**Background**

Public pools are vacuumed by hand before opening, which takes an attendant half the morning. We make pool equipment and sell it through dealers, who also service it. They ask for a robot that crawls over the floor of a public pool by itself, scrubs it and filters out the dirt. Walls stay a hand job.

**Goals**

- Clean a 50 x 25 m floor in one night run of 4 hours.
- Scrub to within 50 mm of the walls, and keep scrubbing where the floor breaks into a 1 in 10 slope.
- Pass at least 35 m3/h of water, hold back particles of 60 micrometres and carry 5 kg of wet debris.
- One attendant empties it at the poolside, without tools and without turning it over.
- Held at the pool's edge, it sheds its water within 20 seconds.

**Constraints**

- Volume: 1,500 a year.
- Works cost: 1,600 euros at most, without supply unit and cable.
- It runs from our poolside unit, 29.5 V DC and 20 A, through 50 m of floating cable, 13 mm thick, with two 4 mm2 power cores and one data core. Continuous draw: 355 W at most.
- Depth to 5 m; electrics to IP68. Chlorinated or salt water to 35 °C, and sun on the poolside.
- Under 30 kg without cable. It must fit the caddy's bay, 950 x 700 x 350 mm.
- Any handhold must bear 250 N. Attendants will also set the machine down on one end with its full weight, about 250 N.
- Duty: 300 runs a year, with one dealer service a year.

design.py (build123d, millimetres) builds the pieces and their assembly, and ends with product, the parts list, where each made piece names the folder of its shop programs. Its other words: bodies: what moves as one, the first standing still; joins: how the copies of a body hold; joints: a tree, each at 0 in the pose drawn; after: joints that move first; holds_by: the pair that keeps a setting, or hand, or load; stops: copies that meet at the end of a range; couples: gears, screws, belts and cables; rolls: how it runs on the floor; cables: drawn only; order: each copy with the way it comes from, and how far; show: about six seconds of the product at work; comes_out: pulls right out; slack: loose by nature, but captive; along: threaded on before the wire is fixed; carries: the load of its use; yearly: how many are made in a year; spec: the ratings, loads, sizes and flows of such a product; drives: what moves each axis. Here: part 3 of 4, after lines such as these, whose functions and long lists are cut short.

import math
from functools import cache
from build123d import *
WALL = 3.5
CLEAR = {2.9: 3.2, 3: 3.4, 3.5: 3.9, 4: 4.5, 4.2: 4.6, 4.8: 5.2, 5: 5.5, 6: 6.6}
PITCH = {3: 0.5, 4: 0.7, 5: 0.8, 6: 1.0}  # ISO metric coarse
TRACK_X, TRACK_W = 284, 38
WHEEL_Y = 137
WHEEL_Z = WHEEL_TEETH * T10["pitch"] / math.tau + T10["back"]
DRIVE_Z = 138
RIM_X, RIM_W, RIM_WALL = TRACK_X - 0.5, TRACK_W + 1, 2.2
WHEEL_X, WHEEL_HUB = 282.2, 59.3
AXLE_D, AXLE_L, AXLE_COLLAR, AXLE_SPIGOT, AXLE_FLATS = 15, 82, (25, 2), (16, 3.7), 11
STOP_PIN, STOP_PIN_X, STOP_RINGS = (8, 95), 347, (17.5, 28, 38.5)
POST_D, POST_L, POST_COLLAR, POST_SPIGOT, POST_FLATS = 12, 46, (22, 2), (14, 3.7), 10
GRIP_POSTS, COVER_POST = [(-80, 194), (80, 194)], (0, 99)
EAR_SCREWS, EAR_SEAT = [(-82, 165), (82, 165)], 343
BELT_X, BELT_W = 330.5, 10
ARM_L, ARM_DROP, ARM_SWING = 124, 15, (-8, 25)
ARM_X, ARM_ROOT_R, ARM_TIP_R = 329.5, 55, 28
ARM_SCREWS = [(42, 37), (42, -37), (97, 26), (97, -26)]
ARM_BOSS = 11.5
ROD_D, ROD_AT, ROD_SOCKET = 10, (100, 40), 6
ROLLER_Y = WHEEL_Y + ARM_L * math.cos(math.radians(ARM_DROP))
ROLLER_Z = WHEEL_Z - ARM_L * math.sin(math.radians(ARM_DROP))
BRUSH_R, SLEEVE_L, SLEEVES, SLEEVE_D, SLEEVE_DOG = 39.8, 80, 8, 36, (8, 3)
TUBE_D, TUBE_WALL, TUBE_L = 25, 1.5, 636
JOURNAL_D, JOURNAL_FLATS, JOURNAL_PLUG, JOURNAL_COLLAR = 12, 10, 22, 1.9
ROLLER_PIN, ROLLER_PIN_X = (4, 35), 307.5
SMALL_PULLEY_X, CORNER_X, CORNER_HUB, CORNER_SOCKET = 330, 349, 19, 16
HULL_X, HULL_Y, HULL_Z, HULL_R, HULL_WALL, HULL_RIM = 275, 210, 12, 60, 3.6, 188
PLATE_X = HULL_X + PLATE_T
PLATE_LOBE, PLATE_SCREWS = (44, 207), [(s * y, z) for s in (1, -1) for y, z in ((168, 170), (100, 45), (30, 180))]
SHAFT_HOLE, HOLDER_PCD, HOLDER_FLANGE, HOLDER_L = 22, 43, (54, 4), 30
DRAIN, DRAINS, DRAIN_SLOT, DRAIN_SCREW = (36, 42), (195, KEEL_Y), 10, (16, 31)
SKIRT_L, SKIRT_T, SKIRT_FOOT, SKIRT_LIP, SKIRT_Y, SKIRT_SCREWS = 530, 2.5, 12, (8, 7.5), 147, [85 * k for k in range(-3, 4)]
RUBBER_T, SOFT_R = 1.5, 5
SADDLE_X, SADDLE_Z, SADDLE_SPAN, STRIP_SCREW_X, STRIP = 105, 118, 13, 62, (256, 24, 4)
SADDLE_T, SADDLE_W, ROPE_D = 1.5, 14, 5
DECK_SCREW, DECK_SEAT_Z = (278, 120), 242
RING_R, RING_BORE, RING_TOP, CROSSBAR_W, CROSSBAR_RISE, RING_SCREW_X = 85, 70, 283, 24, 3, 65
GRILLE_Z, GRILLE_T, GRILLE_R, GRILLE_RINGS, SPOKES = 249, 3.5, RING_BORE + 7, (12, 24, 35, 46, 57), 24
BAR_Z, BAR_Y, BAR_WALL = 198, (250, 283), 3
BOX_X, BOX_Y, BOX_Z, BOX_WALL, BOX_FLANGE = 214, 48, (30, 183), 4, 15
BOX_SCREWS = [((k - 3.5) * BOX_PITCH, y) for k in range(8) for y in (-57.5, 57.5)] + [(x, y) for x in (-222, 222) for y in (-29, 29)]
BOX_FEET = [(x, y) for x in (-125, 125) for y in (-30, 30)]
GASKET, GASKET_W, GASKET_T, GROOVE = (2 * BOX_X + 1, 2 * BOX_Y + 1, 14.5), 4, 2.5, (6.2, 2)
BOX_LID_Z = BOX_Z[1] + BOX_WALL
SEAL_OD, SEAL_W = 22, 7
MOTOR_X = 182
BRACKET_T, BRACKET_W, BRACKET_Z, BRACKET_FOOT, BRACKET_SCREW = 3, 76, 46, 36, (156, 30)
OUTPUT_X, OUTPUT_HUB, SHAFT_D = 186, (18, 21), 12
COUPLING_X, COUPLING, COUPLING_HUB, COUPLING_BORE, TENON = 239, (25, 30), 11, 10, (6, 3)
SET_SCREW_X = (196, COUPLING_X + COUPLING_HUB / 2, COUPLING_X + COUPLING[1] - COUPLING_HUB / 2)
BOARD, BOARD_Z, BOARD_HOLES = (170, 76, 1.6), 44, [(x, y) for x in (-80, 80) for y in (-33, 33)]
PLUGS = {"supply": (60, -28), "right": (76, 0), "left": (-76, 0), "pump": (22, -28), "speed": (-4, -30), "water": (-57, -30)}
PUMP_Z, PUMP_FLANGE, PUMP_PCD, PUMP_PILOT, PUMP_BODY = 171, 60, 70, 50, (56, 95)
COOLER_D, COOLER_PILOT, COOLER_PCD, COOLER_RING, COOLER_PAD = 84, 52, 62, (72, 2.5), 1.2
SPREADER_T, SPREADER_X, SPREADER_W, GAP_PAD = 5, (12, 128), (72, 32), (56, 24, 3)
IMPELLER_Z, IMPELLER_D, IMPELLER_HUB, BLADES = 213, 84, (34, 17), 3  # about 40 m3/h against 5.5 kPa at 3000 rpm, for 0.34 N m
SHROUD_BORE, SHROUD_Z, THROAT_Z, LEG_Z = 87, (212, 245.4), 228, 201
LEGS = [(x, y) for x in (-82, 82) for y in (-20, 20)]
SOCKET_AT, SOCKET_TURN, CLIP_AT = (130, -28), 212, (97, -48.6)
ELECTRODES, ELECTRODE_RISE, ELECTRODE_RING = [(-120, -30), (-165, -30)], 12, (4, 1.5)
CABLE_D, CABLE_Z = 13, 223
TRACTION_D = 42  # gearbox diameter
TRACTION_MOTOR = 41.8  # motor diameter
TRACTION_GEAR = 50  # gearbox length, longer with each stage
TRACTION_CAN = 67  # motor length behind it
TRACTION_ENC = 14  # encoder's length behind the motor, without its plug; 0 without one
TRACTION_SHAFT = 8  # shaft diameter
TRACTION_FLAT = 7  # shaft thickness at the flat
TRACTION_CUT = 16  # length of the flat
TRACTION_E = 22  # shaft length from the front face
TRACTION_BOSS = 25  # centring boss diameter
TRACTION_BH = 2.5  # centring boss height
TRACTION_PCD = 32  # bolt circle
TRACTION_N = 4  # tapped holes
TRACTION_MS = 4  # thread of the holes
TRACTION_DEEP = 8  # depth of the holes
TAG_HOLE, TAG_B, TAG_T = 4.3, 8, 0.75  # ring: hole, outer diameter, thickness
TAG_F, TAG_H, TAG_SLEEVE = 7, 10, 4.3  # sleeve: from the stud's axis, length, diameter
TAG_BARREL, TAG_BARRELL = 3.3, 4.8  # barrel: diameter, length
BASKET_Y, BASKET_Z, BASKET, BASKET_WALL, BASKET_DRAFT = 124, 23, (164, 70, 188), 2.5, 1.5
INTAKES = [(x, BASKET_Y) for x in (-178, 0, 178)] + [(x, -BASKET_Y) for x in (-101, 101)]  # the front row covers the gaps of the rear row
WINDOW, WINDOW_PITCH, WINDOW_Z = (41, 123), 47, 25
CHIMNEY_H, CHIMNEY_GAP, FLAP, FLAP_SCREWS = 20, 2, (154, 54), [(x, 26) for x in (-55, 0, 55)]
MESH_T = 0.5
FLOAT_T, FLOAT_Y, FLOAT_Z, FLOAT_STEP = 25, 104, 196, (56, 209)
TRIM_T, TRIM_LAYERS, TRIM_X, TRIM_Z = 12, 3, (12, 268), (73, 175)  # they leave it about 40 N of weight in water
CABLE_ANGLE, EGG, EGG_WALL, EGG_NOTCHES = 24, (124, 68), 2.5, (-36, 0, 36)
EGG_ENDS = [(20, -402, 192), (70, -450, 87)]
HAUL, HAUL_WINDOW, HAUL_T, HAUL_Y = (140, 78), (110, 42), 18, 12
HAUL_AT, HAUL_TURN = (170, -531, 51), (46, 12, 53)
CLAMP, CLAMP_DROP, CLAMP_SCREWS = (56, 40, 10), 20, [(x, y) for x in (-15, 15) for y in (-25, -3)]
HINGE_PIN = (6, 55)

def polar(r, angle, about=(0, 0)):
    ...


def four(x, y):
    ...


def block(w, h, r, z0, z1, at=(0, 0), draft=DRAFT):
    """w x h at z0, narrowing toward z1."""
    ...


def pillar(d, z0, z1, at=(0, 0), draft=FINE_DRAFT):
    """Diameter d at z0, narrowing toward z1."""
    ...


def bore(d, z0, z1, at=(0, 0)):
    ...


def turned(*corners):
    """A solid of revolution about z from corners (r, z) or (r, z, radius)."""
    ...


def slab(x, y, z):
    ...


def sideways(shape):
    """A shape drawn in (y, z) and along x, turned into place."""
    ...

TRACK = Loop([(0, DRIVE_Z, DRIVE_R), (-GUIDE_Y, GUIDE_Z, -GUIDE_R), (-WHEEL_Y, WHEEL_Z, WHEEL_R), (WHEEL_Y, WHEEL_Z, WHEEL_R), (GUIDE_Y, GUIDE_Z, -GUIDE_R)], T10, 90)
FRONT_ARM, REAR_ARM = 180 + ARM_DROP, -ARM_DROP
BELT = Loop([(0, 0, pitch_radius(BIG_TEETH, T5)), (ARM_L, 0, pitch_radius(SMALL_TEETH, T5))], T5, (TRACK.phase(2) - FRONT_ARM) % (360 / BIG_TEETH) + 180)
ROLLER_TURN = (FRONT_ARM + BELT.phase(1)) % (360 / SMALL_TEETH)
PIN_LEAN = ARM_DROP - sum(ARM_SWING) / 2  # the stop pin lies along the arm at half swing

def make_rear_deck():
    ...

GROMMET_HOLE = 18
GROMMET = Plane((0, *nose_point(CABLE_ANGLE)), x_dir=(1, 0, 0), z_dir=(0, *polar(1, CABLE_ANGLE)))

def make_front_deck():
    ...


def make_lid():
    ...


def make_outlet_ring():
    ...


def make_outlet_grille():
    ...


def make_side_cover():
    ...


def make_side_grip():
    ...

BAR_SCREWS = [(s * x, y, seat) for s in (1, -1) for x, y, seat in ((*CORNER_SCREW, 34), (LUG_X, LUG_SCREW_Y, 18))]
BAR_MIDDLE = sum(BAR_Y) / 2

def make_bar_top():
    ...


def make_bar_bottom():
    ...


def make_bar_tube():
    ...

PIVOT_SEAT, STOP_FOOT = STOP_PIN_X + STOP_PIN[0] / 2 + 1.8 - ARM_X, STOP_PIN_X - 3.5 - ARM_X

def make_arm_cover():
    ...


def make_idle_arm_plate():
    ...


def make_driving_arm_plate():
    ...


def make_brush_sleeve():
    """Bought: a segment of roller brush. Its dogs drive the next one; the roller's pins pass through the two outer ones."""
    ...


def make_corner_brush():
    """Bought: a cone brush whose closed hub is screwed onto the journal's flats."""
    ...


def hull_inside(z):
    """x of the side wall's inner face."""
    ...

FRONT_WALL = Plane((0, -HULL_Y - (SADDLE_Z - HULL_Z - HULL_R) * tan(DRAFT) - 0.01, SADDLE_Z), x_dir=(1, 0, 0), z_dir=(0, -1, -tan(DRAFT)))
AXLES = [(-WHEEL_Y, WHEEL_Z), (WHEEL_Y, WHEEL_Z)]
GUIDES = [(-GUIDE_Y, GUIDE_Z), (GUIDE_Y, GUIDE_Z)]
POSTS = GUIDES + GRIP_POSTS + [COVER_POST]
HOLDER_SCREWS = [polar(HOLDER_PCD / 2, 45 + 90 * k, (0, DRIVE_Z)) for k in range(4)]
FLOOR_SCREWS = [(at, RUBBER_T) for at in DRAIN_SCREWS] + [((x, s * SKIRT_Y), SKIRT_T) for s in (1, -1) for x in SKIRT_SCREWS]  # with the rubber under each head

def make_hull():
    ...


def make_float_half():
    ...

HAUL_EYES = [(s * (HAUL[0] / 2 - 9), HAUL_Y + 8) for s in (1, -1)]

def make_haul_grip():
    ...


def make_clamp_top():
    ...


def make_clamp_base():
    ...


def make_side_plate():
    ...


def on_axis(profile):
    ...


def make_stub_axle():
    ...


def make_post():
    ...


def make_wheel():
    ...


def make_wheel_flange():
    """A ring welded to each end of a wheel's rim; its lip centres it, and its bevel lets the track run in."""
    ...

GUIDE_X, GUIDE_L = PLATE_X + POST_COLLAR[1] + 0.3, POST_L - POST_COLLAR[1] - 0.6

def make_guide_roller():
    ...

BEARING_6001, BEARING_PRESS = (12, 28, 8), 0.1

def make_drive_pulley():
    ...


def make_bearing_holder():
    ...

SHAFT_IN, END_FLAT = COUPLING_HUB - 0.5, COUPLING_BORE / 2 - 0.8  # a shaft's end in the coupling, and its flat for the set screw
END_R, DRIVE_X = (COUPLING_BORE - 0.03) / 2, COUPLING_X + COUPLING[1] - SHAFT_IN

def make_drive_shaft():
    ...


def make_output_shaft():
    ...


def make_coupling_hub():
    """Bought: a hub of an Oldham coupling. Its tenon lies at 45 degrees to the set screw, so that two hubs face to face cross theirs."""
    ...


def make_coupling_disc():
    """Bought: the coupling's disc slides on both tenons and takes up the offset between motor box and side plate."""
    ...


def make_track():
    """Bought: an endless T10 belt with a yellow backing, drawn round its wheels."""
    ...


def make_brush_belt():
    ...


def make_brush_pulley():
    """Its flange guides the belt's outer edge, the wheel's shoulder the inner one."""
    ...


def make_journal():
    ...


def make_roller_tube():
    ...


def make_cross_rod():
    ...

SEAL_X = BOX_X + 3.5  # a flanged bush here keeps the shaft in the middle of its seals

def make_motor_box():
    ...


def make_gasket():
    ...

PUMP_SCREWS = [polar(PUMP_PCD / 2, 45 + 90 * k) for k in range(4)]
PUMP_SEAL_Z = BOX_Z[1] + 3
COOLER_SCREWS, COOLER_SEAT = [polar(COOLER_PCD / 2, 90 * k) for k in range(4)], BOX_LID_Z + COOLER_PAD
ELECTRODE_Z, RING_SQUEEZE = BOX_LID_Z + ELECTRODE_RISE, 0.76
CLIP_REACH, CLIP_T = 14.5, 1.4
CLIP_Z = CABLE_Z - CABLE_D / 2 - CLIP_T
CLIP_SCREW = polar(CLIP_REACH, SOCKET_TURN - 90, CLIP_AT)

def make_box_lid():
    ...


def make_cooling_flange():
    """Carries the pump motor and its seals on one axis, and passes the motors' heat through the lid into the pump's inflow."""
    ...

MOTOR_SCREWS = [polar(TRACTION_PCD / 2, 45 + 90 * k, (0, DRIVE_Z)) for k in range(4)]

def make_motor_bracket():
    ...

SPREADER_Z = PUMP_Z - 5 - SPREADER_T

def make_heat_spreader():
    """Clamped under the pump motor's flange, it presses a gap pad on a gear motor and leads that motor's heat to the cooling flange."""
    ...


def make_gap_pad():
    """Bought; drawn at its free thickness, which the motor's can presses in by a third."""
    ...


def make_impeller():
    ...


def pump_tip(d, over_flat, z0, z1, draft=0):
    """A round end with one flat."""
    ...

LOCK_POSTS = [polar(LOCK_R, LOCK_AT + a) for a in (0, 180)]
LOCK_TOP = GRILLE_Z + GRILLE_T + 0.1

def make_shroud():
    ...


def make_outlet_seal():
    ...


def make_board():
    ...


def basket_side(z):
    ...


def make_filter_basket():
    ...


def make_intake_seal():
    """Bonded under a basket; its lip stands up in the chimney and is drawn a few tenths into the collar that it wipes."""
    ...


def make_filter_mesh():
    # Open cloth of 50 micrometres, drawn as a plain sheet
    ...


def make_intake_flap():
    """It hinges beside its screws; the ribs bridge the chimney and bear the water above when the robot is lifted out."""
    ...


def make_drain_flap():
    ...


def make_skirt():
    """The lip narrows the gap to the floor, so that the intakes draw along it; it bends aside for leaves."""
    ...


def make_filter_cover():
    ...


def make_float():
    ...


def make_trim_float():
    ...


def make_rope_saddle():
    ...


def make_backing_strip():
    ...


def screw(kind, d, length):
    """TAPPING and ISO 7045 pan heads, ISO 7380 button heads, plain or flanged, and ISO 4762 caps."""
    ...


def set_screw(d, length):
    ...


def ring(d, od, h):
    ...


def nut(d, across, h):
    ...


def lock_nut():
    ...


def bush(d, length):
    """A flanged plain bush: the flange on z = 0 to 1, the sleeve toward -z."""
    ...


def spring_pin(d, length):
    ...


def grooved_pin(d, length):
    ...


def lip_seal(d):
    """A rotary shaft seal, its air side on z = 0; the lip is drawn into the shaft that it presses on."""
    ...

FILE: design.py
def o_ring(d, cord):
    with BuildPart() as part:
        Torus((d + cord) / 2, cord / 2)
    return part.part


def make_tag_terminal():
    with BuildPart() as terminal:
        with BuildSketch():
            Circle(TAG_B / 2)
            with Locations((TAG_F / 2 - 0.1, 0)):
                Rectangle(TAG_F - 0.2, 0.85 * TAG_BARREL)
            Circle(TAG_HOLE / 2, mode=Mode.SUBTRACT)
        extrude(amount=TAG_T)
        with BuildSketch(Plane.YZ.offset(TAG_F - 0.8)):
            with Locations((0, TAG_BARREL / 2)):
                Circle(TAG_BARREL / 2)
                Circle(TAG_BARREL / 2 - TAG_T, mode=Mode.SUBTRACT)
        extrude(amount=TAG_BARRELL)
    return terminal.part


def make_tag_sleeve():
    with BuildPart() as sleeve:
        with BuildSketch(Plane.YZ.offset(TAG_F)):
            with Locations((0, TAG_BARREL / 2)):
                Circle(TAG_SLEEVE / 2)
                Circle(TAG_BARREL / 2 + 0.03, mode=Mode.SUBTRACT)
        extrude(amount=TAG_H)
    return sleeve.part


def make_traction_gearbox():
    with BuildPart() as box:
        with Locations((0, 0, -TRACTION_GEAR / 2)):
            Cylinder(TRACTION_D / 2, TRACTION_GEAR)
        chamfer(box.edges(), 0.4)
        with BuildSketch(Plane.XY.offset(-TRACTION_DEEP - 1), Plane.XY.offset(2 - TRACTION_GEAR)):
            Circle(TRACTION_D / 2)
            Circle(TRACTION_D / 2 - 0.4, mode=Mode.SUBTRACT)
        extrude(amount=0.5, mode=Mode.SUBTRACT)  # joints of front cover, ring gear and motor flange
        with Locations((0, 0, TRACTION_BH / 2)):
            Cylinder(TRACTION_BOSS / 2, TRACTION_BH)
        with PolarLocations(TRACTION_PCD / 2, TRACTION_N, 45):
            Cylinder(TRACTION_MS / 2, 2 * TRACTION_DEEP, mode=Mode.SUBTRACT)
        Cylinder(TRACTION_SHAFT / 2 + 0.1, 2 * TRACTION_DEEP, mode=Mode.SUBTRACT)
    return box.part


def make_traction_motor():
    end = -TRACTION_GEAR - TRACTION_CAN
    with BuildPart() as motor:
        with Locations((0, 0, end + TRACTION_CAN / 2)):
            Cylinder(TRACTION_MOTOR / 2, TRACTION_CAN)
        fillet(motor.edges().group_by(Axis.Z)[0], TRACTION_MOTOR * 0.03)
        with Locations((0, 0, end + TRACTION_CAN * 0.45)):
            Cylinder(TRACTION_MOTOR / 2 + 0.08, TRACTION_CAN * 0.6)  # flux ring rolled round the can
        if TRACTION_ENC:
            with Locations((0, 0, end - TRACTION_ENC / 2)):
                Cylinder(TRACTION_MOTOR * 0.45, TRACTION_ENC)  # encoder under its cap
            with Locations((0, -TRACTION_MOTOR * 0.2, end - TRACTION_ENC - 2)):
                Box(15, 5, 5)  # six-way plug
            with Locations((0, -TRACTION_MOTOR * 0.2, end - TRACTION_ENC - 3)):
                Box(13, 3.6, 4, mode=Mode.SUBTRACT)
        else:
            with Locations((0, 0, end - 1)):
                Cylinder(TRACTION_MOTOR * 0.16, 2)  # rear bearing
            with Locations((TRACTION_MOTOR * 0.33, 0, end - 2.5), (-TRACTION_MOTOR * 0.33, 0, end - 2.5)):
                Box(0.5, TRACTION_MOTOR * 0.09, 7)  # terminals
    return motor.part


def make_traction_shaft():
    with BuildPart() as shaft:
        with Locations((0, 0, (TRACTION_E - TRACTION_DEEP) / 2)):
            Cylinder(TRACTION_SHAFT / 2, TRACTION_E + TRACTION_DEEP)
        chamfer(shaft.edges().group_by(Axis.Z)[-1], 0.4)
        with Locations((TRACTION_FLAT, 0, TRACTION_E - TRACTION_CUT / 2)):
            Box(TRACTION_SHAFT, TRACTION_SHAFT, TRACTION_CUT, mode=Mode.SUBTRACT)  # the flat
    return shaft.part


def make_pump_motor():
    d, length = PUMP_BODY
    with BuildPart() as motor:
        add([block(PUMP_FLANGE, PUMP_FLANGE, 4, 0, -5, draft=0), bore(PUMP_PILOT, 0, 2.5), turned((0, -length - 5), (d / 2, -length - 5, 2), (d / 2, -5), (0, -5))])
        add([bore(CLEAR[4], 1, -6, at) for at in PUMP_SCREWS] + [bore(8.2, 3, -20)], mode=Mode.SUBTRACT)
    return motor.part


PUMP_SHOULDER, PUMP_TIP = IMPELLER_Z - PUMP_Z, IMPELLER_Z + IMPELLER_HUB[1] - 0.3 - PUMP_Z


def make_pump_shaft():
    with BuildPart() as shaft:
        add([on_axis([(4, -20), (4, PUMP_SHOULDER - 1.8), (3.55, PUMP_SHOULDER)]), pump_tip(6, 5, PUMP_SHOULDER, PUMP_TIP)])  # the cone leads the seals' lips on
        add(bore(3, PUMP_TIP, PUMP_TIP - 11), mode=Mode.SUBTRACT)
    return shaft.part


def make_socket():
    """A sealed three-pin panel socket, M20, its flange on z = 0."""
    with BuildPart() as part:
        add(turned((0, -14), (10, -14), (10, 0), (13.5, 0), (13.5, 3), (10, 3), (10, 14), (7, 14), (7, 4), (0, 4)))
        add(slab((6, 8), (-1, 1), (4, 14)))  # key
    return part.part


def make_plug():
    """Its right-angled plug with a coupling nut; the cable leaves along x."""
    z = CABLE_Z - BOX_LID_Z
    with BuildPart() as part:
        add(turned((10, 4), (13.5, 4), (13.5, 19), (10, 21), (10, z + 9, 5), (0, z + 9), (0, 4.2), (5.8, 4.2), (5.8, 14), (10, 14)))
        add(sideways(pillar(17, 0, 22, (0, z), 3)))
    return part.part


def make_cable_clip():
    r = CABLE_D / 2 + CLIP_T
    with BuildPart() as clip:
        with BuildSketch(Plane.XZ):
            with Locations((0, r)):
                Circle(r)
            Rectangle(CLIP_REACH + 6, 2 * CLIP_T + 0.2, align=Align.MIN)
            with Locations((0, r)):
                Circle(CABLE_D / 2, mode=Mode.SUBTRACT)
        extrude(amount=6, both=True)
        add(bore(5.3, -1, 5, (CLIP_REACH, 0)), mode=Mode.SUBTRACT)
    return clip.part


def make_grommet():
    r = GROMMET_HOLE / 2
    with BuildPart() as part:
        add(turned((CABLE_D / 2, 7), (r - 0.5, 7), (r + 2.5, 1.8, 1), (r + 2.5, -0.2), (r, -0.2), (r, -WALL - 0.3), (r + 1, -WALL - 0.3), (r - 0.5, -WALL - 2.3), (CABLE_D / 2, -WALL - 2.3)))
    return part.part


# ---------------------------------------------------------------- places
TURN, FLIP = Rot(Z=180), Rot(X=180)


def side(x, y, z, angle=0):
    """A place on the right side, its z pointing outward."""
    return Pos(x, y, z) * Plane.YZ.location * Rot(Z=angle)


def both(*places):
    """These places, then the same turned half round."""
    return [*places, *[TURN * place for place in places]]


def wall_seat(y, z, radius):
    """A washer's place on the hull's inner face, looking inward."""
    return side(hull_inside(z - radius), y, z) * FLIP


ARMS = [side(ARM_X, -WHEEL_Y, WHEEL_Z, FRONT_ARM), TURN * side(ARM_X, WHEEL_Y, WHEEL_Z, REAR_ARM)]
ROLLER = side(0, -ROLLER_Y, ROLLER_Z, ROLLER_TURN)
ROLLER_ENDS = [ROLLER, ROLLER * FLIP]
ROD_ENDS = [arm * Pos(ROD_AT[0], hand * ROD_AT[1]) for arm, hand in zip(ARMS, (-1, 1))]
DRIVE = side(0, 0, DRIVE_Z, 90)
BEARINGS = both(*[DRIVE * Pos(Z=x) for x in (PLATE_X, PLATE_X + HOLDER_L - BEARING_6001[2])])
STUBS = [side(PLATE_X, y, z, -math.copysign(PIN_LEAN, y)) for y, z in AXLES]
BASKETS = [Pos(x, y, BASKET_Z) * Rot(Z=180 * (y > 0)) for x, y in INTAKES]
MESH_Z = WINDOW_Z + WINDOW[1] / 2
MESH_AT = Pos(0, BASKET_WALL - basket_side(MESH_Z - BASKET_WALL), MESH_Z) * Rot(X=90 + BASKET_DRAFT) * Pos(Z=-MESH_T)  # inside, so that the flow presses it on
INNER_WALL = FRONT_WALL.location * Pos(Z=-HULL_WALL - 0.01)
TAGS = [Pos(x, y, BOX_Z[1] - 0.8) * FLIP for x, y in ELECTRODES]
DRAIN_PLACES = both(*[Pos(s * DRAINS[0], DRAINS[1], HULL_Z - RUBBER_T) for s in (1, -1)])
SADDLES = [FRONT_WALL.location * Pos(s * SADDLE_X, 0) for s in (1, -1)]
EGG_WAY = (Vector(EGG_ENDS[1]) - Vector(EGG_ENDS[0])).normalized()
EGG_AT = Plane((Vector(EGG_ENDS[0]) + Vector(EGG_ENDS[1])) / 2, x_dir=EGG_WAY, z_dir=EGG_WAY.cross(Vector(0, 0, 1))).location
HAUL_PLANE = Plane(Pos(HAUL_AT) * Rot(*HAUL_TURN))
CLAMP_AT = HAUL_PLANE.location * Pos(Z=-CLAMP_DROP)
PLUG_AT = Pos(*SOCKET_AT, BOX_LID_Z) * Rot(Z=SOCKET_TURN)

if __name__ == "__main__":
    tapping = {(d, length): screw("tapping", d, length) for d, length in ((2.9, 9.5), (2.9, 13), (3.5, 9.5), (3.5, 13), (3.5, 16), (4.2, 13), (4.2, 16), (4.8, 16), (4.8, 32), (4.8, 50))}
    button = {(d, length): screw("button", d, length) for d, length in ((5, 10), (5, 12), (6, 12))}
    washer3, washer4, washer5, washer6 = ring(3.2, 9, 0.8), ring(4.3, 9, 0.8), ring(5.3, 15, 1), ring(6.4, 18, 1.6)

    def at(places, piece):
        return [place * piece for place in places]

    assembly = Compound(children=[
        Location() * make_hull(),  # Hull-1
        *at(both(Location()), make_side_plate()),  # Side plate
        *at(both(*STUBS), make_stub_axle()),  # Stub axle
        *at(both(*[side(HULL_X, y, z) * FLIP for y, z in AXLES]), washer6),  # Axle washer
        *at(both(*[side(HULL_X - 1.6, y, z) * FLIP for y, z in AXLES]), button[6, 12]),  # Axle screw
        *at(both(*[side(PLATE_X, y, z, 90) for y, z in POSTS]), make_post()),  # Post
        *at(both(*[side(HULL_X, y, z) * FLIP for y, z in POSTS]), washer6),  # Post washer
        *at(both(*[side(HULL_X - 1.6, y, z) * FLIP for y, z in POSTS]), button[6, 12]),  # Post screw
        *at(both(*[wall_seat(y, z, 7.5) for y, z in PLATE_SCREWS]), washer5),  # Plate washer
        *at(both(*[wall_seat(y, z, 7.5) * Pos(Z=1) for y, z in PLATE_SCREWS]), button[5, 10]),  # Plate screw
        *at(DRAIN_PLACES, make_drain_flap()),  # Drain flap
        *at(both(Pos(0, SKIRT_Y, HULL_Z)), make_skirt()),  # Skirt
        *at([Pos(x, y, HULL_Z - t) * FLIP for (x, y), t in FLOOR_SCREWS], tapping[3.5, 9.5]),  # Floor screw
        INNER_WALL * Pos(Z=-STRIP[2]) * make_backing_strip(),  # Backing strip-1
        *at([FRONT_WALL.location * Pos(s * STRIP_SCREW_X, 0) for s in (1, -1)], screw("pan", 4, 8)),  # Strip screw
        *at(SADDLES, make_rope_saddle()),  # Rope saddle
        *at([saddle * Pos(s * SADDLE_SPAN, 0, SADDLE_T) for saddle in SADDLES for s in (1, -1)], screw("pan", 4, 10)),  # Saddle screw
        *at(both(*[INNER_WALL * Pos(Z=-k * TRIM_T) * place for k in range(TRIM_LAYERS) for place in (Pos(Z=-TRIM_T), Rot(Y=180))]), make_trim_float()),  # Trim float

        Location() * make_motor_box(),  # Motor box-1
        *at([Pos(x, y, HULL_Z) * FLIP for x, y in BOX_FEET], tapping[4.8, 16]),  # Foot screw
        *at(both(side(SEAL_X, 0, DRIVE_Z)), bush(SHAFT_D, 9)),  # Box bush
        *at(both(*[side(SEAL_X + 1 + k * SEAL_W, 0, DRIVE_Z) for k in (0, 1)]), lip_seal(SHAFT_D)),  # Drive seal
        Pos(Z=BOARD_Z) * make_board(),  # Control board-1
        *at([Pos(x, y, BOARD_Z + BOARD[2]) for x, y in BOARD_HOLES], tapping[2.9, 9.5]),  # Board screw
        *at(both(Location()), make_motor_bracket()),  # Motor bracket
        *at(both(*[Pos(BRACKET_SCREW[0], s * BRACKET_SCREW[1], BRACKET_Z + BRACKET_T) for s in (1, -1)]), tapping[4.2, 13]),  # Bracket screw
        *at(both(DRIVE * Pos(Z=MOTOR_X)), make_traction_gearbox()),  # Gearbox
        *at(both(DRIVE * Pos(Z=MOTOR_X)), make_traction_motor()),  # Gear motor
        *at(both(DRIVE * Pos(Z=MOTOR_X)), make_traction_shaft()),  # Gear motor shaft
        *at(both(*[side(MOTOR_X + BRACKET_T, y, z) for y, z in MOTOR_SCREWS]), screw("cap", 4, 10)),  # Motor screw
        *at(both(DRIVE * Pos(Z=OUTPUT_X)), make_output_shaft()),  # Output shaft
        *at(both(Pos(SET_SCREW_X[0], 0, DRIVE_Z + OUTPUT_HUB[0] / 2)), set_screw(5, 6)),  # Hub set screw
        Pos(Z=BOX_Z[1] - GROOVE[1]) * make_gasket(),  # Gasket-1
        Location() * make_box_lid(),  # Box lid-1
        *at([Pos(x, y, BOX_LID_Z) for x, y in BOX_SCREWS], tapping[4.2, 16]),  # Box screw
        Location() * make_cooling_flange(),  # Cooling flange-1
        Pos(Z=BOX_Z[1] + RING_SQUEEZE * COOLER_RING[1] / 2) * o_ring(*COOLER_RING),  # Flange seal-1
        *at([Pos(x, y, COOLER_SEAT) for x, y in COOLER_SCREWS], washer4),  # Flange washer
        *at([Pos(x, y, COOLER_SEAT + 0.8) for x, y in COOLER_SCREWS], screw("cap", 4, 12)),  # Flange screw
        *at([Pos(Z=PUMP_SEAL_Z + k * SEAL_W) for k in (0, 1)], lip_seal(8)),  # Pump seal
        Pos(Z=PUMP_Z) * make_pump_motor(),  # Pump motor-1
        Pos(Z=PUMP_Z) * make_pump_shaft(),  # Pump shaft-1
        *at(both(Pos(Z=SPREADER_Z)), make_heat_spreader()),  # Heat spreader
        *at(both(Pos(MOTOR_X - TRACTION_GEAR - TRACTION_CAN / 2, 0, SPREADER_Z - GAP_PAD[2])), make_gap_pad()),  # Gap pad
        *at([Pos(x, y, SPREADER_Z) * FLIP for x, y in PUMP_SCREWS], screw("cap", 4, 16)),  # Pump screw
        Pos(Z=IMPELLER_Z) * make_impeller(),  # Impeller-1
        Pos(Z=IMPELLER_Z + IMPELLER_HUB[1]) * washer3,  # Impeller washer-1
        Pos(Z=IMPELLER_Z + IMPELLER_HUB[1] + 0.8) * screw("pan", 3, 10),  # Impeller screw-1
        Location() * make_shroud(),  # Shroud-1
        *at([Pos(x, y, LEG_Z + 3) for x, y in LEGS], tapping[4.2, 16]),  # Leg screw
        Pos(Z=SHROUD_Z[1]) * make_outlet_seal(),  # Outlet seal-1
        *at([Pos(x, y, LOCK_TOP) for x, y in LOCK_POSTS], washer3),  # Lock washer
        *at([Pos(x, y, LOCK_TOP + 0.8) for x, y in LOCK_POSTS], tapping[2.9, 13]),  # Lock screw
        *at([Pos(x, y, ELECTRODE_Z - RING_SQUEEZE * ELECTRODE_RING[1] / 2) for x, y in ELECTRODES], o_ring(*ELECTRODE_RING)),  # Electrode seal
        *at([Pos(x, y, ELECTRODE_Z) for x, y in ELECTRODES], screw("flanged", 4, 25)),  # Electrode
        *at([tag * Pos(Z=-0.8) for tag in TAGS], washer4),  # Electrode washer
        *at(TAGS, make_tag_terminal()),  # Ring terminal
        *at(TAGS, make_tag_sleeve()),  # Terminal sleeve
        *at([tag * Pos(Z=TAG_T) for tag in TAGS], lock_nut()),  # Electrode nut
        PLUG_AT * make_socket(),  # Cable socket-1
        Pos(*SOCKET_AT, BOX_Z[1]) * FLIP * nut(20, 24, 5),  # Socket nut-1
        PLUG_AT * make_plug(),  # Cable plug-1
        Pos(*CLIP_AT, CLIP_Z) * Rot(Z=SOCKET_TURN - 90) * make_cable_clip(),  # Cable clip-1
        Pos(*CLIP_SCREW, CLIP_Z + 2 * CLIP_T + 0.2) * tapping[4.8, 16],  # Clip screw-1

        *at(both(DRIVE * Pos(Z=COUPLING_X), DRIVE * Pos(Z=COUPLING_X + COUPLING[1]) * FLIP), make_coupling_hub()),  # Coupling hub
        *at(both(DRIVE * Pos(Z=COUPLING_X)), make_coupling_disc()),  # Coupling disc
        *at(both(*[Pos(x, 0, DRIVE_Z + END_FLAT + 8) for x in SET_SCREW_X[1:]]), set_screw(5, 8)),  # Coupling set screw
        *at(both(DRIVE * Pos(Z=DRIVE_X)), make_drive_shaft()),  # Drive shaft
        *at(BEARINGS, ring(BEARING_6001[0], 17.1, BEARING_6001[2])),  # Bearing inner ring
        *at(BEARINGS, ring(17.3, *BEARING_6001[1:])),  # Bearing outer ring
        *at(both(DRIVE * Pos(Z=PLATE_X)), make_bearing_holder()),  # Bearing holder
        *at(both(*[side(PLATE_X + HOLDER_FLANGE[1], y, z) for y, z in HOLDER_SCREWS]), screw("cap", 4, 8)),  # Holder screw
        *at(both(DRIVE * Pos(Z=RIM_X)), make_drive_pulley()),  # Drive pulley
        *at(both(DRIVE * Pos(Z=RIM_X + RIM_W)), washer5),  # Pulley washer
        *at(both(DRIVE * Pos(Z=RIM_X + RIM_W + 1)), button[5, 10]),  # Pulley screw
        *at(both(*[side(WHEEL_X, y, z, TRACK.phase(k + 2)) for k, (y, z) in enumerate(AXLES)]), make_wheel()),  # Wheel
        *at(both(*[place for y, z in AXLES for place in (side(WHEEL_X, y, z) * FLIP, side(WHEEL_X + WHEEL_HUB, y, z))]), bush(AXLE_D, 12)),  # Wheel bush
        *at(both(*[place for y, z in AXLES for place in (side(RIM_X, y, z) * FLIP, side(RIM_X + RIM_W, y, z))]), make_wheel_flange()),  # Wheel flange
        *at(both(*[stub * Pos(Z=STOP_PIN_X - PLATE_X) * Rot(Y=90) for stub in STUBS]), grooved_pin(*STOP_PIN)),  # Stop pin
        *at(both(side(TRACK_X, 0, 0)), make_track()),  # Track
        *at(both(*[side(GUIDE_X, y, z) for y, z in GUIDES]), make_guide_roller()),  # Guide roller
        *at(both(*[side(PLATE_X + POST_L, y, z) for y, z in GUIDES]), washer5),  # Guide washer
        *at(both(*[side(PLATE_X + POST_L + 1, y, z) for y, z in GUIDES]), button[5, 10]),  # Guide screw

        *at(both(ARMS[0]), make_driving_arm_plate()),  # Driving arm plate
        *at(both(ARMS[1]), make_idle_arm_plate()),  # Idle arm plate
        *at(both(*ARMS), make_arm_cover()),  # Arm cover
        *at(both(*[arm * Pos(Z=PIVOT_SEAT) * FLIP for arm in ARMS]), bush(AXLE_D, 9)),  # Pivot bush

        *at(both(*[arm * Pos(ARM_L, 0, -8) * FLIP for arm in ARMS]), bush(JOURNAL_D, 9)),  # Roller bush
        *at(both(*[arm * Pos(u, v, ARM_BOSS + 2.5) for arm in ARMS for u, v in ARM_SCREWS]), tapping[2.9, 13]),  # Arm screw
        *at(both(ROD_ENDS[0] * Pos(Z=-ARM_X)), make_cross_rod()),  # Cross rod
        *at(both(*ROD_ENDS), button[5, 12]),  # Rod screw
        *at(both(ARMS[0] * Pos(Z=BELT_X - ARM_X)), make_brush_belt()),  # Brush belt
        *at(both(ROLLER), make_roller_tube()),  # Roller tube
        *at(both(*[end * Pos(Z=TUBE_L / 2) for end in ROLLER_ENDS]), make_journal()),  # Journal
        *at(both(*[end * Pos(Z=ROLLER_PIN_X) * Rot(Y=90) for end in ROLLER_ENDS]), spring_pin(*ROLLER_PIN)),  # Roller pin
        *at(both(*[ROLLER * Pos(Z=(k - SLEEVES / 2) * SLEEVE_L) for k in range(SLEEVES)]), make_brush_sleeve()),  # Brush sleeve
        *at(both(ROLLER * Pos(Z=SMALL_PULLEY_X)), make_brush_pulley()),  # Brush pulley
        *at(both(*[end * Pos(Z=CORNER_X) for end in ROLLER_ENDS]), make_corner_brush()),  # Corner brush
        *at(both(*[end * Pos(Z=CORNER_X + CORNER_HUB) for end in ROLLER_ENDS]), washer5),  # Brush washer
        *at(both(*[end * Pos(Z=CORNER_X + CORNER_HUB + 1) for end in ROLLER_ENDS]), button[5, 12]),  # Brush screw

        *at(both(*[side(HULL_X + k * FLOAT_T, 0, 0) for k in (0, 1)]), make_float()),  # Float
        TURN * make_front_deck(),  # Front deck-1
        Location() * make_rear_deck(),  # Rear deck-1
        *at([Pos(x, y, DECK_SEAT_Z + 4) for x, y in four(*DECK_SCREW)], tapping[2.9, 13]),  # Deck screw
        TURN * GROMMET.location * make_grommet(),  # Grommet-1
        *at(both(Location()), make_side_grip()),  # Side grip
        *at(both(Location()), make_side_cover()),  # Side cover
        *at(both(*[side(PLATE_X + POST_L + 3, y, z) for y, z in GRIP_POSTS]), button[5, 12]),  # Grip screw
        *at(both(*[side(EAR_SEAT + 3, y, z) for y, z in EAR_SCREWS]), tapping[4.2, 16]),  # Ear screw
        *at(both(side(PLATE_X + POST_L + 3, *COVER_POST)), button[5, 12]),  # Cover screw
        *at(both(Pos(Z=BAR_Z)), make_bar_top()),  # Bar top
        *at(both(Pos(Z=BAR_Z)), make_bar_bottom()),  # Bar bottom
        *at(both(side(0, BAR_MIDDLE, BAR_Z)), make_bar_tube()),  # Bar tube
        *at(both(*[Pos(x, y, BAR_Z + seat) for x, y, seat in BAR_SCREWS[0::2]]), tapping[4.8, 50]),  # Corner screw
        *at(both(*[Pos(x, y, BAR_Z + seat) for x, y, seat in BAR_SCREWS[1::2]]), tapping[4.8, 32]),  # Lug screw

        *at(BASKETS, make_filter_basket()),  # Filter basket
        *at(BASKETS, make_intake_seal()),  # Intake seal
        *at([basket * place for basket in BASKETS for place in both(MESH_AT)], make_filter_mesh()),  # Filter mesh
        *at([basket * Pos(Z=CHIMNEY_H) for basket in BASKETS], make_intake_flap()),  # Intake flap
        *at([basket * Pos(x, y, CHIMNEY_H + RUBBER_T) for basket in BASKETS for x, y in FLAP_SCREWS], tapping[2.9, 9.5]),  # Flap screw
        *at([basket * Pos(Z=BASKET[2]) for basket in BASKETS], make_filter_cover()),  # Filter cover
        Location() * make_lid(),  # Lid-1
        Location() * make_outlet_ring(),  # Outlet ring-1
        Location() * make_outlet_grille(),  # Outlet grille-1
        *at([Pos(s * RING_SCREW_X, 0, GRILLE_Z) * FLIP for s in (1, -1)], tapping[3.5, 16]),  # Grille screw

        *at([EGG_AT, EGG_AT * FLIP], make_float_half()),  # Cable float half
        HAUL_PLANE.location * make_haul_grip(),  # Haul grip-1
        CLAMP_AT * make_clamp_top(),  # Clamp top-1
        CLAMP_AT * Rot(Y=180) * make_clamp_base(),  # Clamp base-1
        *at([CLAMP_AT * Pos(x, y, 3) for x, y in CLAMP_SCREWS], tapping[3.5, 13]),  # Clamp screw
        HAUL_PLANE.location * Rot(Y=90) * grooved_pin(*HINGE_PIN),  # Hinge pin-1
    ])


# ---------------------------------------------------------------- product
ORANGE, BLACK, BLUE, CREAM, STEEL = "#f0922c plastic", "#242426 plastic", "#2c62ad plastic", "#ece6cf plastic", "stainless steel"
A4, ACETAL, EPDM = "stainless steel 316", "acetal (POM)", "rubber EPDM"
UP, DOWN = [0, 0, 1], [0, 0, -1]


def made(name, material, finish, **more):
    return {name: {"folder": name.lower().replace(" ", "_"), "material": material, "finish": finish, **more}}


def stainless(size, *names):
    return {name: {"bought": size, "material": A4, "finish": STEEL} for name in names}


def bought(unit, material, finish, grams, *names, **more):
    return {name: {"bought": unit, "material": material, "finish": finish, "grams": grams, **more} for name in names}


def thread(d, start, end, male=False, pitch=None):
    return {"male": male, "d": d, "pitch": pitch or PITCH[d], "from": list(start), "to": list(end)}


def copies(name, first, last=None):
    return [f"{name}-{k}" for k in range(first, (last or first) + 1)]


def share(k, **counts):
    """Of pieces that stand twice over, the copies of set k (0 right or front, 1 left or rear)."""
    return [copy for name, n in counts.items() for copy in copies(name.replace("_", " "), k * n + 1, (k + 1) * n)]


def put(names, way=None, travel=40):
    return {"put": names, **({"from": [round(v, 5) for v in way], "travel": travel} if way else {})}


def aside(name, steps, way, travel):
    return [{"group": name, "steps": steps}, put(["@" + name], way, travel)]


def spot(place, *point):
    return [round(v, 2) for v in (place * Pos(*point)).position]


def lead(d, finish, *points):
    """A cable through points, each (x, y, z), ((x, y, z), direction) or, off the frame, ((x, y, z), direction, body)."""
    points = [p if isinstance(p[0], (tuple, list)) else (p, None) for p in points]
    spots = [Vector(p[0]) for p in points]
    ways = [spots[k + 1] - spots[k - 1] if p[1] is None else Vector(p[1]) for k, p in enumerate(points)]
    return {"d": d, "finish": finish, "through": [[(*p, "frame")[2], [round(v, 2) for v in at], [round(v, 3) for v in way.normalized()]] for p, at, way in zip(points, spots, ways)]}


def service_loop(x0, x1, y, low, high):
    """Spare length along the box's wall: down at x0, up, and down again at x1."""
    step, r = (x1 - x0) / 4, abs(x1 - x0) / 4
    along = (step, 0, 0)
    return [((x0, y, low + r), DOWN), ((x0 + step, y, low), along), ((x0 + 2 * step, y, (low + high) / 2), UP), ((x0 + 3 * step, y, high), along), ((x1, y, high - r), DOWN)]


SIDES, ENDS = list(enumerate(("right", "left"))), list(enumerate(("front", "rear")))
OUT = [[1, 0, 0], [-1, 0, 0]]
WHEELS = ["right front wheel", "right rear wheel", "left rear wheel", "left front wheel"]
GUIDE_NAMES = [name.replace("wheel", "guide") for name in WHEELS]
ARM_AXLES = [(1, 4), (3, 2)]  # the stub axles of each arm pair, its driving side first
GEAR_MOTOR_NAME = "planetary gear motor 42 mm, 24 V, 110 rpm, 2.7 N m, encoder"
TAG_NAME = "crimp ring terminal M4, red, 0.5-1.5 mm2"
PUMP_NAME = "brushless motor 60 mm flange with built-in driver for 18 to 36 V, 24 V, 130 W, 3000 rpm, 0.42 N m, ground and hard-chromed stainless shaft"
COUPLING_NAME = "Oldham coupling 25 x 30, bores 10, stainless hubs, acetal disc, 5 N m, 1.5 mm offset"
SEAL_NAME = "pressure-rated rotary shaft seal {} x 22 x 7, 5 bar, short nbr lip, stainless spring, packed with grease"
BUSH = "flanged plain bush {} x {} x {}, flange {}, acetal, for use under water"


def gear_drive_steps(k):
    way = OUT[k]
    steps = [put(share(k, Motor_bracket=1)), put(share(k, Gearbox=1, Gear_motor=1, Gear_motor_shaft=1), OUT[1 - k], 30), put(share(k, Motor_screw=4), way, 20),
             put(share(k, Output_shaft=1), way, 25), put(share(k, Hub_set_screw=1), UP, 10)]
    return [{"group": f"gear drive {k + 1}", "steps": steps}, {"put": [f"@gear drive {k + 1}"], "path": [[-48 * way[0], 0, 0], [0, 0, 140]]}, put(share(k, Bracket_screw=2), UP, 135)]


def running_gear_steps(k):
    way, back = OUT[k], OUT[1 - k]
    holder = [put(share(k, Bearing_holder=1)), *[put(share(n, Bearing_inner_ring=1, Bearing_outer_ring=1), side_in, 12) for n, side_in in ((2 * k, back), (2 * k + 1, way))]]
    steps = [put(share(k, Drive_shaft=1), way, 70), put(copies("Coupling set screw", 2 * k + 2), UP, 12), *aside(f"bearing {k + 1}", holder, way, 50)]
    steps += [put(share(k, Holder_screw=4), way, 35), put(share(k, Drive_pulley=1), way, 45), put(share(k, Pulley_washer=1), way, 5), put(share(k, Pulley_screw=1), way, 15)]
    for n in (2 * k + 1, 2 * k + 2):
        parts = [put(copies(name, m), side_in, 25) for name in ("Wheel flange", "Wheel bush") for m, side_in in ((2 * n - 1, back), (2 * n, way))]
        steps += aside(f"wheel {n}", [put(copies("Wheel", n)), *parts], way, 85)
    return steps + [put(share(k, Track=1), way, 80), put(share(k, Guide_roller=2), way, 50), put(share(k, Guide_washer=2), way, 5), put(share(k, Guide_screw=2), way, 15)]


def arm_steps(k):
    way, back = OUT[k], OUT[1 - k]
    pin_way = list((both(ROLLER)[k] * Pos(X=1)).position - both(ROLLER)[k].position)
    roller = [put(share(k, Roller_tube=1)), *[put([sleeve], way, 700 - SLEEVE_L * n) for n, sleeve in enumerate(share(k, Brush_sleeve=SLEEVES))]]
    roller += [put(copies("Journal", 2 * k + 1), way, 30), put(copies("Journal", 2 * k + 2), back, 30), put(share(k, Roller_pin=2), pin_way, 60)]
    steps = aside(f"idle plate {k + 1}", [put(share(k, Idle_arm_plate=1)), put(copies("Roller bush", 2 * k + 2), way, 15)], back, 50)
    steps += aside(f"roller {k + 1}", roller, way, 60) + [put(share(k, Cross_rod=1), way, 20)]
    steps += aside(f"driving plate {k + 1}", [put(share(k, Driving_arm_plate=1)), put(copies("Roller bush", 2 * k + 1), back, 15)], way, 55)
    steps += [put(copies("Rod screw", 2 * k + 1), way, 15), put(copies("Rod screw", 2 * k + 2), back, 15), put(share(k, Brush_belt=1), way, 40), put(share(k, Brush_pulley=1), way, 45)]
    steps += [put(copies("Stop pin", n), [0, *polar(2 * k - 1, (1 - 2 * k) * PIN_LEAN)], 60) for n in ARM_AXLES[k]]
    for n, out, into in ((2 * k + 1, way, back), (2 * k + 2, back, way)):
        steps += aside(f"arm cover {n}", [put(copies("Arm cover", n)), put(copies("Pivot bush", n), into, 35)], out, 45)
        steps += [put(copies("Arm screw", 4 * n - 3, 4 * n), out, 45), put(copies("Corner brush", n), out, 25), put(copies("Brush washer", n), out, 45), put(copies("Brush screw", n), out, 50)]
    return steps


def filter_steps(k):
    inward = -math.copysign(8, INTAKES[k][1])
    steps = [put(share(k, Filter_basket=1)), put(share(k, Intake_seal=1), DOWN, 10), *[{"put": [mesh], "path": [[0, s * inward, 0], [0, 0, 175]]} for mesh, s in zip(share(k, Filter_mesh=2), (1, -1))],
             put(share(k, Intake_flap=1), UP, 170), put(share(k, Flap_screw=len(FLAP_SCREWS)), UP, 180), put(share(k, Filter_cover=1), UP, 40)]
    return aside(f"basket {k + 1}", steps, UP, 255)


FRONT_OUT, HAUL_UP, EGG_UP = list(FRONT_WALL.z_dir), list(HAUL_PLANE.z_dir), list(Plane(EGG_AT).z_dir)
BOX_LID_STEPS = [put(["Box lid-1"]), put(["Flange seal-1"], DOWN, 10), put(["Cooling flange-1"], DOWN, 30), put(copies("Flange washer", 1, 4), UP, 15), put(copies("Flange screw", 1, 4), UP, 25),
                 put(["Pump seal-1"], UP, 20), put(["Pump seal-2"], UP, 20), put(["Cable socket-1"], UP, 20), put(["Socket nut-1"], DOWN, 20),
                 put(copies("Electrode seal", 1, 2), UP, 10), put(copies("Electrode", 1, 2), UP, 30), put(copies("Electrode washer", 1, 2), DOWN, 15),
                 *[put(share(k, Ring_terminal=1, Terminal_sleeve=1), DOWN, 15) for k in (0, 1)], put(copies("Electrode nut", 1, 2), DOWN, 15),
                 put(["Pump motor-1", "Pump shaft-1"], DOWN, 65), put(copies("Heat spreader", 1, 2), DOWN, 100), put(copies("Pump screw", 1, 4), DOWN, 120), put(copies("Gap pad", 1, 2), DOWN, 95)]
MOTOR_UNIT_STEPS = [put(["Motor box-1"]), *[put(share(k, Box_bush=1), OUT[k], 30) for k in (0, 1)], *[put(copies("Drive seal", n), OUT[(n - 1) // 2], 20) for n in (1, 2, 3, 4)],
                    put(["Control board-1"], UP, 140), put(copies("Board screw", 1, 4), UP, 145),
                    *gear_drive_steps(0), *gear_drive_steps(1), put(["Gasket-1"], UP, 10), *aside("box lid", BOX_LID_STEPS, UP, 120), put(copies("Box screw", 1, len(BOX_SCREWS)), UP, 20),
                    put(["Impeller-1"], UP, 25), put(["Impeller washer-1"], UP, 5), put(["Impeller screw-1"], UP, 15), put(["Shroud-1"], UP, 40), put(copies("Leg screw", 1, 4), UP, 65),
                    put(["Outlet seal-1"], UP, 10), *[step for k in (0, 1) for step in (put(share(k, Coupling_hub=2, Coupling_disc=1), OUT[k], 15), put(copies("Coupling set screw", 2 * k + 1), UP, 12))]]
ORDER = [put(["Hull-1"]), put(copies("Drain flap", 1, 4) + copies("Skirt", 1, 2), DOWN, 10), put(copies("Floor screw", 1, len(FLOOR_SCREWS)), DOWN, 15),
         put(["Backing strip-1"], UP, 120), put(copies("Strip screw", 1, 2), FRONT_OUT, 15), put(copies("Rope saddle", 1, 2), FRONT_OUT, 15), put(copies("Saddle screw", 1, 4), FRONT_OUT, 15),
         *[step for k in (0, 1) for step in (put(share(k, Side_plate=1), OUT[k], 20), put(share(k, Plate_washer=6), OUT[1 - k], 10), put(share(k, Plate_screw=6), OUT[1 - k], 15), put(share(k, Stub_axle=2, Post=5), OUT[k], 20),
                                             put(share(k, Axle_washer=2, Post_washer=5), OUT[1 - k], 10), put(share(k, Axle_screw=2, Post_screw=5), OUT[1 - k], 25))],
         *[{"put": share(k, Trim_float=2), "path": [[0, 10 - 20 * (k // TRIM_LAYERS), 0], [0, 0, 200]]} for k in range(2 * TRIM_LAYERS)],
         *aside("motor unit", MOTOR_UNIT_STEPS, UP, 250), put(copies("Foot screw", 1, 4), DOWN, 20),
         *running_gear_steps(0), *running_gear_steps(1), *arm_steps(0), *arm_steps(1),
         *[put(copies("Float", n), OUT[(n - 1) // 2], 40) for n in (1, 2, 3, 4)],
         *aside("front deck", [put(["Front deck-1"]), put(["Grommet-1"], spot(TURN, *GROMMET.z_dir), 12)], UP, 90), put(["Rear deck-1"], UP, 90), put(copies("Deck screw", 1, 4), UP, 40),
         *[step for k in (0, 1) for step in (put(share(k, Side_grip=1), OUT[k], 20), put(share(k, Grip_screw=2), OUT[k], 30), put(share(k, Side_cover=1), OUT[k], 70), put(share(k, Ear_screw=2, Cover_screw=1), OUT[k], 60))],
         *[{"put": share(k, Bar_bottom=1), "path": [[0, 0, -3], [0, 110 - 220 * k, 0]]} for k in (0, 1)], put(copies("Bar tube", 1, 2), UP, 30),
         put(copies("Bar top", 1, 2), UP, 70), put(copies("Corner screw", 1, 4) + copies("Lug screw", 1, 4), UP, 65),
         put(["Cable plug-1"], UP, 90), put(["Cable clip-1"], UP, 70), put(["Clip screw-1"], UP, 80), *[step for k in range(len(INTAKES)) for step in filter_steps(k)],
         *aside("lid", [put(["Lid-1"]), put(["Outlet ring-1"], UP, 30), put(["Outlet grille-1"], DOWN, 20), put(copies("Grille screw", 1, 2), DOWN, 25)], UP, 60),
         put(copies("Lock washer", 1, 2), UP, 40), put(copies("Lock screw", 1, 2), UP, 50),
         put(["Cable float half-1"], EGG_UP, 40), put(["Cable float half-2"], [-v for v in EGG_UP], 40),
         *aside("haul grip", [put(["Clamp base-1"]), put(["Clamp top-1"], HAUL_UP, 20), put(copies("Clamp screw", 1, 4), HAUL_UP, 40), put(["Haul grip-1"], HAUL_UP, 30), put(["Hinge pin-1"], HAUL_PLANE.x_dir, 60)], UP, 40)]

# Supply: 29.5 V DC, 20 A, from the poolside unit, whose switch is the stop, by the floating cable (plus and minus of 4 mm2, data) to the socket, and by a three-core lead to J1 (23 A) and the 20 A fuse F1.
# The cable's 0.43 ohm leave 25.6 V at work (9 A), 24.3 V with all motors at their rating (12 A) and 22.4 V at their peak (16.4 A); U1 reads the rail and pulses the gear motors down to 24 V.
# Data: one wire at the rail's level, high when idle; Q4 and Q3 send, R11 and R12 listen.
# Logic: 3.3 V, 0.1 A from converter U2, for controller U1, gyroscope U5 and both encoders.
# Gear motors, 2.8 A, limited to 3.5 A: 6 A bridges U3 and U4, by six-core leads from J2 (right) and J3 (left), which also bring the encoders' two channels to U1.
# Walls: the bridges report their currents to U1; it reverses when these step up as the tracks begin to slip, or when U5 finds the nose rising.
# Pump motor, 6.5 A, 9.3 A at its peak: switch Q1 and shunt R1, by a two-core lead from J4; its speed command and tacho by a three-core lead from J5.
# Water electrodes: two wires to J6 and an analogue input of U1; they stand clear of the lid, and out of water the pump stays off.
# The leads that hang from the box's lid have service loops, so that they are plugged in with the lid held beside the box.
# Each rope is knotted behind its saddle and behind the grip's eye; a knot is drawn as a thick stub
BOARD_TOP = BOARD_Z + BOARD[2]
CABLE_WAY, GROMMET_WAY = (*polar(1, SOCKET_TURN), 0), spot(TURN, *GROMMET.z_dir)
IN_FLOAT = [(spot(EGG_AT, s * (EGG[0] / 2 - 1), 0, 0), EGG_WAY, "cable float") for s in (-1, 1)]
CABLES = [
    lead(CABLE_D, BLUE, (spot(PLUG_AT, 22, 0, CABLE_Z - BOX_LID_Z), CABLE_WAY), ((*CLIP_AT, CABLE_Z), CABLE_WAY), ((42, -63, CABLE_Z), (-1, 0, 0)), (12.3, -75.3, CABLE_Z - 3), ((0, -105, CABLE_Z - 12), (0, -1, -0.35)), ((0, -172, CABLE_Z - 33), (0, -1, 0)),
         *[(spot(TURN * GROMMET.location, 0, 0, z), GROMMET_WAY) for z in (-8, 30)], ((1, -276, BAR_Z + 33), (0, -1, 0.3)), (3, -335, BAR_Z + 31), *IN_FLOAT,
         *[(spot(CLAMP_AT, 0, y, 0), -HAUL_PLANE.y_dir, "haul grip") for y in (10, -36)], ((250, -556, CABLE_D / 2), (0.85, -0.5, 0))),
    lead(CABLE_D + 2.5, BLUE, *[(spot(TURN * GROMMET.location, 0, 0, z), GROMMET_WAY) for z in (7.5, 30)]),  # bend relief
    lead(6, "blue rubber", ((*SOCKET_AT, BOX_LID_Z - 14), DOWN), *service_loop(152, PLUGS["supply"][0], -33, 90, 150), ((*PLUGS["supply"], BOARD_TOP + 16), DOWN)),
    *[lead(5, "black rubber", ((s * (MOTOR_X - 133), s * 8.4, DRIVE_Z), OUT[s > 0]), (s * 35, s * 10, DRIVE_Z - 22), (s * 52, s * 6, 84), ((*PLUGS[name], BOARD_TOP + 11), DOWN)) for s, name in ((1, "right"), (-1, "left"))],
    *[lead(d, finish, ((s * 25.5, 12, PUMP_Z - 88), OUT[s < 0]), ((s * 125, 22, 90), OUT[s < 0]), ((s * 145, 2, 90), (0, -1, 0)), ((s * 125, -18, 90), OUT[s > 0]), ((s * 60, -18, 88), OUT[s > 0]), turn,
           ((*PLUGS[name], BOARD_TOP + 9), DOWN)) for d, finish, s, name, turn in ((5, "red rubber", 1, "pump", (31, -25, 78)), (3, "grey rubber", -1, "speed", (-17, -32, 76)))],
    *[lead(1.6, "yellow rubber", (spot(tag, TAG_F + 4, 0, TAG_BARREL / 2), OUT[0]), (spot(tag, TAG_F + TAG_H + 4, 0, TAG_BARREL / 2), OUT[0]), ((x + 31, y - 3 + 3 * k, 165), DOWN),
           *service_loop(-140, PLUGS["water"][0], -37 + 4 * k, 90, 150),
           ((PLUGS["water"][0] + 1.25 - 2.5 * k, PLUGS["water"][1], BOARD_TOP + 7), DOWN)) for k, (tag, (x, y)) in enumerate(zip(TAGS, ELECTRODES))],
    *[lead(ROPE_D, "black fabric", (spot(saddle, 0, -14, 3.2), UP), (spot(saddle, 0, 10, 3.2), UP), (s * 118, -218, BAR_Z - 40), (s * 128, -232, BAR_Z + 6), (s * 131, -262, BAR_Z + 24), (s * 131, -292, BAR_Z + 13), middle,
           *[(spot(HAUL_PLANE.location, *eye, z), -HAUL_PLANE.z_dir, "haul grip") for z in (14, -HAUL_T / 2 - 2)])
      for s, saddle, eye, middle in zip((1, -1), SADDLES, HAUL_EYES, ((168, -390, 148), (-8, -430, 108)))],
    *[lead(2 * ROPE_D, "black fabric", *[(spot(saddle, 0, -SADDLE_W / 2 - u, ROPE_D + 0.3), DOWN) for u in (1, 12)]) for saddle in SADDLES],
    *[lead(2 * ROPE_D, "black fabric", *[(spot(HAUL_PLANE.location, *eye, -HAUL_T / 2 - u), -HAUL_PLANE.z_dir, "haul grip") for u in (0.5, 11)]) for eye in HAUL_EYES],
]

product = {
    "name": "Commercial pool-floor cleaning robot",
    "yearly": 1500,
    "pieces": {
        **{k: v for name in ("Hull", "Front deck", "Rear deck", "Lid", "Side cover", "Arm cover", "Driving arm plate", "Idle arm plate") for k, v in made(name, "ASA", ORANGE).items()},
        **{k: v for name in ("Outlet ring", "Side grip", "Bar top", "Bar bottom", "Haul grip", "Clamp top", "Clamp base") for k, v in made(name, "ASA", BLACK).items()},
        **{k: v for name in ("Outlet grille", "Wheel", "Wheel flange") for k, v in made(name, ACETAL, BLACK).items()},
        **{k: v for name in ("Guide roller", "Drive pulley", "Brush pulley", "Bearing holder") for k, v in made(name, ACETAL, CREAM).items()},
        **{k: v for name in ("Motor box", "Box lid", "Impeller") for k, v in made(name, "PP-GF30", BLACK).items()},
        **{k: v for name in ("Shroud", "Filter basket", "Filter cover") for k, v in made(name, "ABS", CREAM).items()},
        **{k: v for name in ("Gasket", "Intake flap", "Intake seal", "Drain flap", "Skirt") for k, v in made(name, EPDM, "black rubber").items()},
        **{k: v for name in ("Stub axle", "Post", "Drive shaft", "Output shaft", "Journal", "Roller tube", "Cross rod", "Bar tube", "Rope saddle", "Backing strip") for k, v in made(name, A4, STEEL).items()},
        **made("Side plate", A4, "black paint"), **made("Motor bracket", "aluminium 5052-H32", "aluminium"), **made("Heat spreader", "aluminium 5052-H32", "aluminium"),
        **made("Cooling flange", "aluminium 6061-T6", "dark grey anodised aluminium"), **made("Cable float half", "ASA", BLUE), **made("Trim float", "foam", "white foam"),
        **made("Filter mesh", "fabric", "white fabric"), **made("Float", "foam", "white foam"), **made("Outlet seal", "foam", "black foam"), **made("Control board", "FR4", "green plastic"),
        **stainless("TAPPING 2.9x9.5", "Board screw", "Flap screw"), **stainless("TAPPING 2.9x13", "Arm screw", "Lock screw", "Deck screw"), **stainless("TAPPING 3.5x9.5", "Floor screw"),
        **stainless("TAPPING 3.5x13", "Clamp screw"), **stainless("TAPPING 3.5x16", "Grille screw"), **stainless("TAPPING 4.2x13", "Bracket screw"),
        **stainless("TAPPING 4.2x16", "Box screw", "Ear screw", "Leg screw"), **stainless("TAPPING 4.8x16", "Foot screw", "Clip screw"), **stainless("TAPPING 4.8x32", "Lug screw"), **stainless("TAPPING 4.8x50", "Corner screw"),
        **stainless("ISO7380 M5x10", "Pulley screw", "Guide screw", "Plate screw"), **stainless("ISO7380 M5x12", "Rod screw", "Cover screw", "Grip screw", "Brush screw"), **stainless("ISO7380 M6x12", "Axle screw", "Post screw"),
        **stainless("ISO4762 M4x8", "Holder screw"), **stainless("ISO4762 M4x10", "Motor screw"), **stainless("ISO4762 M4x12", "Flange screw"), **stainless("ISO4762 M4x16", "Pump screw"),
        **stainless("ISO7045 M3x10", "Impeller screw"), **stainless("ISO7045 M4x8", "Strip screw"), **stainless("ISO7045 M4x10", "Saddle screw"),
        **stainless("ISO4026 M5x6", "Hub set screw"), **stainless("ISO4026 M5x8", "Coupling set screw"), **stainless("ISO10511 M4", "Electrode nut"), **stainless("ISO7089 M4", "Electrode washer", "Flange washer"),
        **stainless("BEARING 6001", "Bearing inner ring", "Bearing outer ring"),
        **{name: {"bought": "ORING {}x{}".format(*size), "material": EPDM, "finish": "black rubber"} for name, size in (("Electrode seal", ELECTRODE_RING), ("Flange seal", COOLER_RING))},
        **bought("flanged button head screw ISO 7380-2 M4 x 25, stainless A4", A4, STEEL, 3, "Electrode", threads=[thread(4, (0, 0, 0), (0, 0, -25), True)]),
        **bought("large washer ISO7093 M6, 18 x 1.6, stainless A4", A4, STEEL, 2.8, "Axle washer", "Post washer"),
        **bought("large washer ISO7093 M5, 15 x 1, stainless A4", A4, STEEL, 1.2, "Plate washer", "Pulley washer", "Guide washer", "Brush washer"),
        **bought("large washer ISO7093 M3, 9 x 0.8, stainless A4", A4, STEEL, 0.4, "Impeller washer", "Lock washer"),
        **bought("centre-grooved pin ISO 8742 8 x 95, stainless", A4, STEEL, 38, "Stop pin"), **bought("slotted spring pin ISO 8752 4 x 35, stainless", A4, STEEL, 2.2, "Roller pin"),
        **bought(COUPLING_NAME, A4, STEEL, 37, "Coupling hub", threads=[thread(5, (COUPLING[0] / 2, 0, COUPLING_HUB / 2), (COUPLING_BORE / 2, 0, COUPLING_HUB / 2))]), **bought(COUPLING_NAME, ACETAL, BLACK, 4.1, "Coupling disc"),
        **bought("roller brush segment 80 x 80, bore 25, nylon tufts in a polypropylene core with drive dogs", "PA6", BLACK, 72, "Brush sleeve"),
        **bought("cone brush 80, nylon tufts in a polypropylene hub, bore 12 with two flats", "PA6", BLACK, 27, "Corner brush"),
        **bought("thermal gap pad 56 x 24 x 3, soft silicone, 3 W/mK, self-adhesive", "silicone", "grey rubber", 11, "Gap pad"),
        **bought("grooved pin ISO 8740 6 x 55, stainless", A4, STEEL, 12, "Hinge pin"),
        **bought(BUSH.format(15, 17, 12, 23), ACETAL, "dark grey plastic", 1.15, "Wheel bush"), **bought(BUSH.format(15, 17, 9, 23), ACETAL, "dark grey plastic", 0.9, "Pivot bush"),
        **bought(BUSH.format(12, 14, 9, 20), ACETAL, "dark grey plastic", 0.77, "Roller bush", "Box bush"),
        **bought(TAG_NAME, "copper, tinned", "tin", 0.56, "Ring terminal"), **bought(TAG_NAME, "pvc", "red plastic", 0.08, "Terminal sleeve"),
        **bought(SEAL_NAME.format(12), "rubber NBR", "black rubber", 4.2, "Drive seal"), **bought(SEAL_NAME.format(8), "rubber NBR", "black rubber", 5, "Pump seal"),
        **bought(f"timing belt T10, {TRACK_W} wide, endless, {TRACK.teeth * 10} long, {TRACK.teeth} teeth, polyurethane with aramid cord and yellow backing", "TPU", "#cdbb4e rubber", 205, "Track", flexible=True, inside="#ece6cf rubber"),
        **bought(f"timing belt T5, {BELT_W} wide, endless, {BELT.teeth * 5} long, {BELT.teeth} teeth, polyurethane with aramid cord", "TPU", "#ece6cf rubber", 9, "Brush belt", flexible=True),
        **bought(GEAR_MOTOR_NAME, "steel and zinc", "steel", 350, "Gearbox", threads=[thread(4, (*polar(TRACTION_PCD / 2, 45 + 90 * k), 0), (*polar(TRACTION_PCD / 2, 45 + 90 * k), -TRACTION_DEEP)) for k in range(4)]),
        **bought(GEAR_MOTOR_NAME, "zinc steel", "grey zinc steel", 352, "Gear motor"), **bought(GEAR_MOTOR_NAME, "steel C45", "steel", 11.8, "Gear motor shaft"),
        **bought(PUMP_NAME, "aluminium and steel", "black paint", 1150, "Pump motor"),
        **bought(PUMP_NAME, A4, STEEL, 28, "Pump shaft", threads=[thread(3, (0, 0, PUMP_TIP), (0, 0, PUMP_TIP - 11))]),
        **bought("circular connector IP68, 3 pins, 20 A, panel socket M20 with sealing ring", "PA6-GF30", BLACK, 16, "Cable socket", threads=[thread(20, (0, 0, 0), (0, 0, -14), True, 1.5), thread(20, (0, 0, 14), (0, 0, 3), True, 1.5)]),
